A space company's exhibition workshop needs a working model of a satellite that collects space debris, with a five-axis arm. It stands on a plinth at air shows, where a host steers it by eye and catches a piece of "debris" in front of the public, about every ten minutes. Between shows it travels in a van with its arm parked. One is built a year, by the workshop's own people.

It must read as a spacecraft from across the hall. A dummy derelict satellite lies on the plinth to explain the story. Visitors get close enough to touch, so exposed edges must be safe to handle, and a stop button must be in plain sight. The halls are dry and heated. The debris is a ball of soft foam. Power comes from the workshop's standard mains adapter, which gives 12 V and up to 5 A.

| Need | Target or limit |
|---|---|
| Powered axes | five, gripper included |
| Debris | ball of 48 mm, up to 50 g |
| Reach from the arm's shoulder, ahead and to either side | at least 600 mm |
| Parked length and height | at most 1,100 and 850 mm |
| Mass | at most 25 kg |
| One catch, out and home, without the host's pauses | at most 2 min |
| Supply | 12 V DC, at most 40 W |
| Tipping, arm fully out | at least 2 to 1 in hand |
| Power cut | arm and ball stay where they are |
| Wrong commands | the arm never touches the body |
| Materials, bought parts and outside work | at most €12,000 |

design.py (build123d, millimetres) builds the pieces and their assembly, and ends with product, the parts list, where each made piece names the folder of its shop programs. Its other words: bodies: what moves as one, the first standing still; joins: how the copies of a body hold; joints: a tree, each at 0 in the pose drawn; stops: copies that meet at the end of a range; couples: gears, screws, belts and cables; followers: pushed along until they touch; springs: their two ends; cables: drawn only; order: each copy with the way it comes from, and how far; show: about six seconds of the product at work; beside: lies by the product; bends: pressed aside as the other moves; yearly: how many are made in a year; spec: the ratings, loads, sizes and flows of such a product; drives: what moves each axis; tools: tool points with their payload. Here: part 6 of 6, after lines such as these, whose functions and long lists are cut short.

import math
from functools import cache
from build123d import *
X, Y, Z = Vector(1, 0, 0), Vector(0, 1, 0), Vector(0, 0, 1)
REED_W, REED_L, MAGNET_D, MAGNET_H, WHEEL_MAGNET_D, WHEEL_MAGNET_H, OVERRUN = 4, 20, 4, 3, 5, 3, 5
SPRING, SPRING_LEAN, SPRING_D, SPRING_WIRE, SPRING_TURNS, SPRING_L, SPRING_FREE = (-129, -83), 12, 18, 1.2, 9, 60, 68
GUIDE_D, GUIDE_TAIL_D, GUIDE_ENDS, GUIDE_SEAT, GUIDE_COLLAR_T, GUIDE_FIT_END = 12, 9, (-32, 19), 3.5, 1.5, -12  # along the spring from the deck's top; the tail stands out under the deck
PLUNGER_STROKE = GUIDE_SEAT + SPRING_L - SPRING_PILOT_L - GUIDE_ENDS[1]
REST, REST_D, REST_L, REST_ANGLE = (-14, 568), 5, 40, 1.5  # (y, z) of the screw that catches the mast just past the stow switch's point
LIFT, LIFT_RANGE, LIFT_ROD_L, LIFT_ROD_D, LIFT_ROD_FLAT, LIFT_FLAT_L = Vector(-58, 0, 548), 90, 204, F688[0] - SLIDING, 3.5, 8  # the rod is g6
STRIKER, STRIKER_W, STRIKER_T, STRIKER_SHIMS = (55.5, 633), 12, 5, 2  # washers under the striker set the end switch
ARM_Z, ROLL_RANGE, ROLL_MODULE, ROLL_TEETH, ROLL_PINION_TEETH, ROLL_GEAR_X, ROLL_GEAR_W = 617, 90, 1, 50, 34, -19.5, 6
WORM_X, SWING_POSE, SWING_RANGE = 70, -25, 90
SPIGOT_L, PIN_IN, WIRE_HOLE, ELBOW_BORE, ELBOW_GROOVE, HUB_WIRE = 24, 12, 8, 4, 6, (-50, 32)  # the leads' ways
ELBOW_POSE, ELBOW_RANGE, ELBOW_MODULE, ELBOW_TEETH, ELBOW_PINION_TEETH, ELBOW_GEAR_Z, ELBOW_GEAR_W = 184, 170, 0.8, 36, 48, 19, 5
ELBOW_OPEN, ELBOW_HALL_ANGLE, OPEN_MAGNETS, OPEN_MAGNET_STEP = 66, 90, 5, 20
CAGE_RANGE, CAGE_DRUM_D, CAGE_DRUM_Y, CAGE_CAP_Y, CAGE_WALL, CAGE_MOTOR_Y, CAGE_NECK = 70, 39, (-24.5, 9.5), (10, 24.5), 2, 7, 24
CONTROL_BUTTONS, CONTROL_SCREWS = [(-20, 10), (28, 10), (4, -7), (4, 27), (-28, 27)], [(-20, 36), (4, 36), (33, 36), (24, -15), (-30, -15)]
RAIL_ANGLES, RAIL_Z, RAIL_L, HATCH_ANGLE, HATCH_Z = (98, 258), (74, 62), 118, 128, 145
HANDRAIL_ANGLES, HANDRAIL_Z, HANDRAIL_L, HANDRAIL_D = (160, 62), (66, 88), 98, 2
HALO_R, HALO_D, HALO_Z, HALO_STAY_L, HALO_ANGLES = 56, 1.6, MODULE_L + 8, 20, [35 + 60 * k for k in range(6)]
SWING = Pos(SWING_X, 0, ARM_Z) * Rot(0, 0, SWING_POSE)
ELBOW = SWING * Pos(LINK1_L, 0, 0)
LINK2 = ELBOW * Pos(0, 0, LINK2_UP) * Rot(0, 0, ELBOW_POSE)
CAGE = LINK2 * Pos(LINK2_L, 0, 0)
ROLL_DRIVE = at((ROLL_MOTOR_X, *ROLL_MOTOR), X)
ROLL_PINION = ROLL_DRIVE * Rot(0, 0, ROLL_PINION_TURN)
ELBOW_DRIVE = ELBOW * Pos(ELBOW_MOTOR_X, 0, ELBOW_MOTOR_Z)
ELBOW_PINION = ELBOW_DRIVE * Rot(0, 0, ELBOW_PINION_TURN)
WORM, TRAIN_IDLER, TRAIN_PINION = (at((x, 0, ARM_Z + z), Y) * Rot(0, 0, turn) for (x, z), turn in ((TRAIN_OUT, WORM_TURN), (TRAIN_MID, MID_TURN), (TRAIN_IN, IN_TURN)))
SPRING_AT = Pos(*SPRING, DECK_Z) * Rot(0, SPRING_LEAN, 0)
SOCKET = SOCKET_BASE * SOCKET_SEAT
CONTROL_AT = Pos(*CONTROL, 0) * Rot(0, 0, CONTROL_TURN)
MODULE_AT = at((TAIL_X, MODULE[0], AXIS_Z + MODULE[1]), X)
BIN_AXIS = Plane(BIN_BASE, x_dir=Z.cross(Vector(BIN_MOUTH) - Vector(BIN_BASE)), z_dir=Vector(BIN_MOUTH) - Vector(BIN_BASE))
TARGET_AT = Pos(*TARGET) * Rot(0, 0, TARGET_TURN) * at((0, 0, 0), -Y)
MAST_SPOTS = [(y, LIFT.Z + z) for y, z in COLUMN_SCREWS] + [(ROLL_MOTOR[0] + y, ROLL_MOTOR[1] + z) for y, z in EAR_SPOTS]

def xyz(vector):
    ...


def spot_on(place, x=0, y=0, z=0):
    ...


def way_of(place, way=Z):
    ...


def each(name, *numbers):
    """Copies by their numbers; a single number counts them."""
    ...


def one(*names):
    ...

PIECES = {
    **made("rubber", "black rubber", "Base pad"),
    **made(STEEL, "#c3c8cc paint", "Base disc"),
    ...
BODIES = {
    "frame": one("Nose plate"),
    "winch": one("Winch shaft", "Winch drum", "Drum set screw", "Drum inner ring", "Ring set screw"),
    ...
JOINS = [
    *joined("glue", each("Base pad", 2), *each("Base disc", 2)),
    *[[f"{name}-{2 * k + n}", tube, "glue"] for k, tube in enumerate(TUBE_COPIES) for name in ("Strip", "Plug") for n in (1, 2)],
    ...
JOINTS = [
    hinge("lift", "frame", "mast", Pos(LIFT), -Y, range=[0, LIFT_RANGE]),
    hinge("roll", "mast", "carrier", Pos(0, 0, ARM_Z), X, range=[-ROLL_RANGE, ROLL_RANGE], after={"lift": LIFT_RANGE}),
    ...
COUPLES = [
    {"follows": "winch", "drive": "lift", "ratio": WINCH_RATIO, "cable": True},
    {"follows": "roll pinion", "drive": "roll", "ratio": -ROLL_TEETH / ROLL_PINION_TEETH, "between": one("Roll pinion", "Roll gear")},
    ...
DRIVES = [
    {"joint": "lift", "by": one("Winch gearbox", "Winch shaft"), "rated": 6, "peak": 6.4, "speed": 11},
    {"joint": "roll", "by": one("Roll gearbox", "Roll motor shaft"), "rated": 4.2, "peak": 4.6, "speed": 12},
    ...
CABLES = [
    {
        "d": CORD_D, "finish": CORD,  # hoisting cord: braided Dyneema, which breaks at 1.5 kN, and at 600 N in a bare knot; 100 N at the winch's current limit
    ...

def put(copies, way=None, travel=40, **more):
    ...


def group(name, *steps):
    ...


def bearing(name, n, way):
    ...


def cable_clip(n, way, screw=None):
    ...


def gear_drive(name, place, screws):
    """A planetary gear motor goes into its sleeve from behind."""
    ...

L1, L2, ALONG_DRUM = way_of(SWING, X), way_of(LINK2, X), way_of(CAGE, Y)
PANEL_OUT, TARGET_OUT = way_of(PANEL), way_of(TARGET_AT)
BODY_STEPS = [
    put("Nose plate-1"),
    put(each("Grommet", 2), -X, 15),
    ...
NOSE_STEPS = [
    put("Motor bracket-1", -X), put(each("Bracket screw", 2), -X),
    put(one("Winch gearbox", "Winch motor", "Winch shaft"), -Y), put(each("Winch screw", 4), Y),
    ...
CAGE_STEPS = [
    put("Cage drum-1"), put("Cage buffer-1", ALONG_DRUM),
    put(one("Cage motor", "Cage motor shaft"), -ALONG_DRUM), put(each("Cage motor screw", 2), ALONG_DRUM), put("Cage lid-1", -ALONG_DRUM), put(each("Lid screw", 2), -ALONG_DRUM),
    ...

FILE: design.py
ELBOW_STEPS = [
    put("Elbow bracket-1"), bearing("Elbow", 1, -Z), bearing("Elbow", 2, Z), put(each("Elbow reed", 2), way_of(ELBOW, Y)),
    put("Elbow plug-1", -L1), put("Elbow plug screw-1", -L1),
    group(
        "elbow drive",
        *gear_drive("Elbow", ELBOW_DRIVE, each("Motor screw", 5, 6, 7, 8)), put("Hall switch-3", Z), put("Sleeve screw-1", -L1),
        group("elbow pinion", put("Elbow pinion-1"), put(each("Open magnet", OPEN_MAGNETS), -Z)), put("@elbow pinion", Z), put("Elbow set screw-1", way_of(ELBOW_PINION, X)),
    ),
    put("@elbow drive", Z, 110), put("Clamp screw-1", -L1), put("Cable tie-2", in_place="tied"),
    group("elbow gear", put("Elbow gear-1"), put(each("Elbow magnet", 2) + each("Elbow pin", 2), -Z), put("Shaft liner-1", Z, 70)),
    put("@elbow gear", Z, 80), put("Elbow clip-1", L1, 20), put("Elbow hub-1", Z), put("Small sleeve-2", way_of(LINK2 * Rot(0, 0, HUB_WIRE[0]), X), 9),
]

# The cover hangs back on the worm rod until the gears are seen to mesh.
ARM_STEPS = [
    put("Beam-1"),
    group("worm", put("Worm rod-1"), put(["Worm inner ring-2", "Worm outer ring-2"], -Y, 55), put("Worm-1", -Y), put("Worm pin-1", way_of(WORM, X))),
    put("@worm", Y, 55), bearing("Worm", 1, -Y), put("Worm washer-1", -Y), put("Worm screw-1", -Y),
    group("wheel", put("Worm wheel-1"), put(each("Swing magnet", 2), -Z), put(each("Swing stop", 2) + ["Park magnet-2"], Z), put("Link root-1", L1), put(each("Root pin", 2), Z)),
    put("@wheel", X), put("Spacer-3", -Z), put("Spacer-4", Z), bearing("Swing", 1, -Z), bearing("Swing", 2, Z),
    put("Swing pin-1", -Z), put("Swing washer-1", Z), put("Swing screw-1", Z),
    put(each("Swing reed", 2), -Z), put(["Hall switch-2", "Strap-1"], Z), put("Strap screw-1", Z), put("Lead tie-1", in_place="tied"),
    put("Gear cover-1", Y), put("Train wheel-1", Y),
    group(
        "carrier",
        put("Carrier-1"), put(one("Worm bush", "Train pin"), -Y), put("Corner screw-1", -X),
        put(one("Swing gearbox", "Swing motor", "Swing motor shaft"), Y), put(each("Swing motor screw", 4), -Y), put("Train pinion-1", -Y), put("Train idler-1", -Y),
    ),
    put("@carrier", Y, 20, aside={"Gear cover-1": xyz(-15 * Y)}), put(each("Cover screw", 4), -Y),
    group("roll gear", put("Roll gear-1"), put(one("Roll magnet") + each("Roll pin", 2), -X)), put("@roll gear", -X), put(each("Carrier screw", 4), -X, 60),
    put(one("Arm socket", "Arm plug"), X), put("Terminal block-1", X, 15), put(each("Terminal screw", 2), X), *cable_clip(2, X),
    put("Link 1 tube-1", L1), put("Link 1 pin-1", Z), put("Root sleeve-1", -Z, 10), put("Large sleeve-1", way_of(SWING, Y), 10),
    group("elbow", *ELBOW_STEPS), put("@elbow", L1), put("Link 1 pin-2", Z),
    group("link 2", put("Link end-1"), put("Link 2 tube-1", L2), put("Link 2 pin-1", Z), put("Link end sleeve-1", way_of(LINK2, -Y), 10), group("cage", *CAGE_STEPS), put("@cage", L2, 60), put("Link 2 pin-2", Z)),
    put("@link 2", Z, 60), put(each("Hub screw", 2), Z),
]

MAST_STEPS = [
    group(
        "mast",
        put("Column-1"), bearing("Roll", 1, -X), bearing("Roll", 2, X), put(one("Roll stop", "Mast dowel"), X), put("Mast plate-1", X),
        put(each("Cord bobbin", 2), -Y), put(each("Bobbin screw", 2), -Y),
        group("roll drive", *gear_drive("Roll", ROLL_DRIVE, each("Motor screw", 4)), put("Hall switch-1", X), put("Cable tie-1", in_place="tied")), put("@roll drive", -X, 60),
        *[put(name, -X) for name in each("Striker shim", STRIKER_SHIMS) + one("Striker", "Boom")],
        put(each("Mast screw", len(MAST_SPOTS)) + one("Striker screw", "Boom screw", "Small sleeve") + each("Roll reed", 2), X), *cable_clip(1, X), *cable_clip(5, X, "Clip screw-4"),
        group("roll pinion", put("Roll pinion-1"), put("Park magnet-1", -X)), put("@roll pinion", X), put("Roll set screw-1", way_of(ROLL_PINION, X)),
    ),
    put("@mast", Z, 80), put(each("Spacer", 2), Z, 110), put("Lift rod-1", -Y, 220), put("Rod set screw-1", -Z, 20),
    group("arm", *ARM_STEPS), put("@arm", X, 50), put("Roll washer-1", -X, 15), put("Roll shaft screw-1", -X),
    group("fork", put("Pulley fork-1"), put("Boom pulley-1", -Z), put("Pulley pin-1", Y)),
    put("@fork", -X), put("Fork washer-1", -X), put("Fork screw-1", -X),
]

OUTFIT_STEPS = [
    group("panel base", put("Panel base-1"), put(each("Panel standoff", 4), -PANEL_OUT), put("Panel end screw-1", X), put("Panel end screw-2", -X)),
    put(each("Panel seat", 2), PANEL_OUT), put("@panel base", PANEL_OUT), put(each("Panel base screw", 2), PANEL_OUT),
    group(
        "panel",
        put("Panel cover-1"), put("Rocker-1", PANEL_OUT), put(each("Toggle", 3) + one("Stop button", "Power lamp") + each("Drive lamp", 3), -PANEL_OUT),
        put(each("Toggle washer", 3), PANEL_OUT), put(each("Toggle nut", 3) + one("Button nut"), PANEL_OUT),
    ),
    put("@panel", PANEL_OUT), put(each("Panel screw", 4), PANEL_OUT),
    put("Socket bracket-1", -Y), put(each("Socket bracket screw", 2), -Y), put("Socket-1", way_of(SOCKET)), put(each("Socket screw", 4), way_of(SOCKET)),
    put(one("Supply plug", "Supply boot"), way_of(SOCKET)), put("Line socket-1", Z),
    put(each("Nozzle", 2) + one("Module spigot"), X), put(each("Nozzle washer", 2), X, 80), put(each("Nozzle screw", 2) + each("Module screw", 2), X, 80),
    group(
        "module",
        put("Module-1"),
        *[put(f"{name}-{n}", way_of(MODULE_AT * Rot(0, 0, a), X)) for name, angles in (("Module rail", RAIL_ANGLES), ("Module hatch", [HATCH_ANGLE]), ("Handrail", HANDRAIL_ANGLES), ("Halo stay", HALO_ANGLES)) for n, a in enumerate(angles, 1)],
        put("Halo-1", X),
    ),
    put("@module", X), put("Tail sensor-1", Z), group("bin", put("Bin-1"), put("Bin cap-1", -BIN_AXIS.z_dir)), put("@bin", Z),
    group(
        "hand control",
        group("keys", put("Control plate-1"), put(each("Control button", 5), -Z), put(each("Button nut", 2, 3, 4, 5, 6), Z)),
        put("Control box-1"), *cable_clip(4, Z, "Control clip screw-1"), put("@keys", Z), put(each("Control screw", len(CONTROL_SCREWS)), Z), put("Control side screw-1", way_of(CONTROL_AT, X)),
    ),
    put("@hand control", Z),
    group("target", put("Target shell-1"), put("Target ring-1", TARGET_OUT), put("Wing-1", way_of(TARGET_AT, -X)), put("Wing-2", way_of(TARGET_AT, X)), put("Target dish-1", way_of(TARGET_AT, -X)), put("Aerial-1", Z, 60)),
    put("@target", TARGET_OUT, 200),
]

product = {
    "name": "Space debris collector, working exhibition model",
    "yearly": 1,
    "pieces": PIECES,
    "bodies": BODIES,
    "joins": JOINS,
    "joints": JOINTS,
    "couples": COUPLES,
    "followers": [
        {"joint": "plunger", "between": one("Plunger head", "Mast plate"), "toward": -1},
        {"joint": "end switch", "between": one("End switch lever", "Striker"), "toward": -1},
        {"joint": "stow switch", "between": one("Stow switch lever", "Mast plate"), "toward": -1},
    ],
    "springs": [{"copy": "Spring-1", "from": ["frame", xyz(spot_on(SPRING_AT, z=GUIDE_SEAT))], "to": ["plunger", xyz(spot_on(SPRING_AT, z=GUIDE_SEAT + SPRING_L))]}],
    "stops": [
        {"joint": "plunger", "at": 0, "between": one("Plunger clip", "Spring guide")},
        {"joint": "plunger", "at": PLUNGER_STROKE, "between": one("Plunger head", "Spring guide")},
        {"joint": "lift", "at": -REST_ANGLE, "between": one("Mast plate", "Rest screw")},
        *[{"joint": "roll", "at": side * (ROLL_RANGE + OVERRUN), "between": [f"Roll pin-{n}", "Roll stop-1"]} for n, side in ((1, 1), (2, -1))],
        *[{"joint": "swing", "at": side * (SWING_RANGE + OVERRUN) - SWING_POSE, "between": [f"Swing stop-{n}", "Beam-1"]} for n, side in ((1, -1), (2, 1))],
        *[{"joint": "elbow", "at": end, "between": [f"Elbow pin-{n}", "Elbow bracket-1"]} for n, end in ((1, -OVERRUN), (2, ELBOW_RANGE + OVERRUN))],
        *[{"joint": "cage", "at": end, "between": one("Cage cap", "Cage buffer")} for end in (0, CAGE_RANGE)],
    ],
    "bends": [one("Buffer", "Mast plate")],  # the buffer is squeezed, not bent: it is the lift's stop behind the end switch
    "drives": DRIVES,
    # The cage grips nothing: it shuts round a ball of soft foam, 48 mm across.
    "tools": [{"on": "Cage drum-1", "at": xyz(spot_on(CAGE, 0, 0, 47)), "payload_kg": 0.05}],
    "cables": CABLES,
    "beside": one("Target shell", "Target ring", "Target dish", "Aerial", "Control box") + each("Wing", 2),
    "order": BODY_STEPS + NOSE_STEPS + OUTFIT_STEPS + MAST_STEPS,
    "show": [
        {"light": True, "seconds": 0.3},
        {"move": {"lift": LIFT_RANGE}, "seconds": 1.4},
        {"move": {"elbow": 140}, "seconds": 1},
        {"move": {"swing": -30, "roll": 50, "cage": 70}, "seconds": 1},
        {"move": {"swing": 55}, "seconds": 1.1},
        {"move": {"cage": 0}, "seconds": 0.5},
        {"move": {"roll": 0, "swing": 0}, "seconds": 1},
        {"move": {"elbow": 0}, "seconds": 0.9},
        {"move": {"lift": 0}, "seconds": 1.2},
    ],
    "spec": {"grams": 16600, "volts": 12, "watts": 40},
}
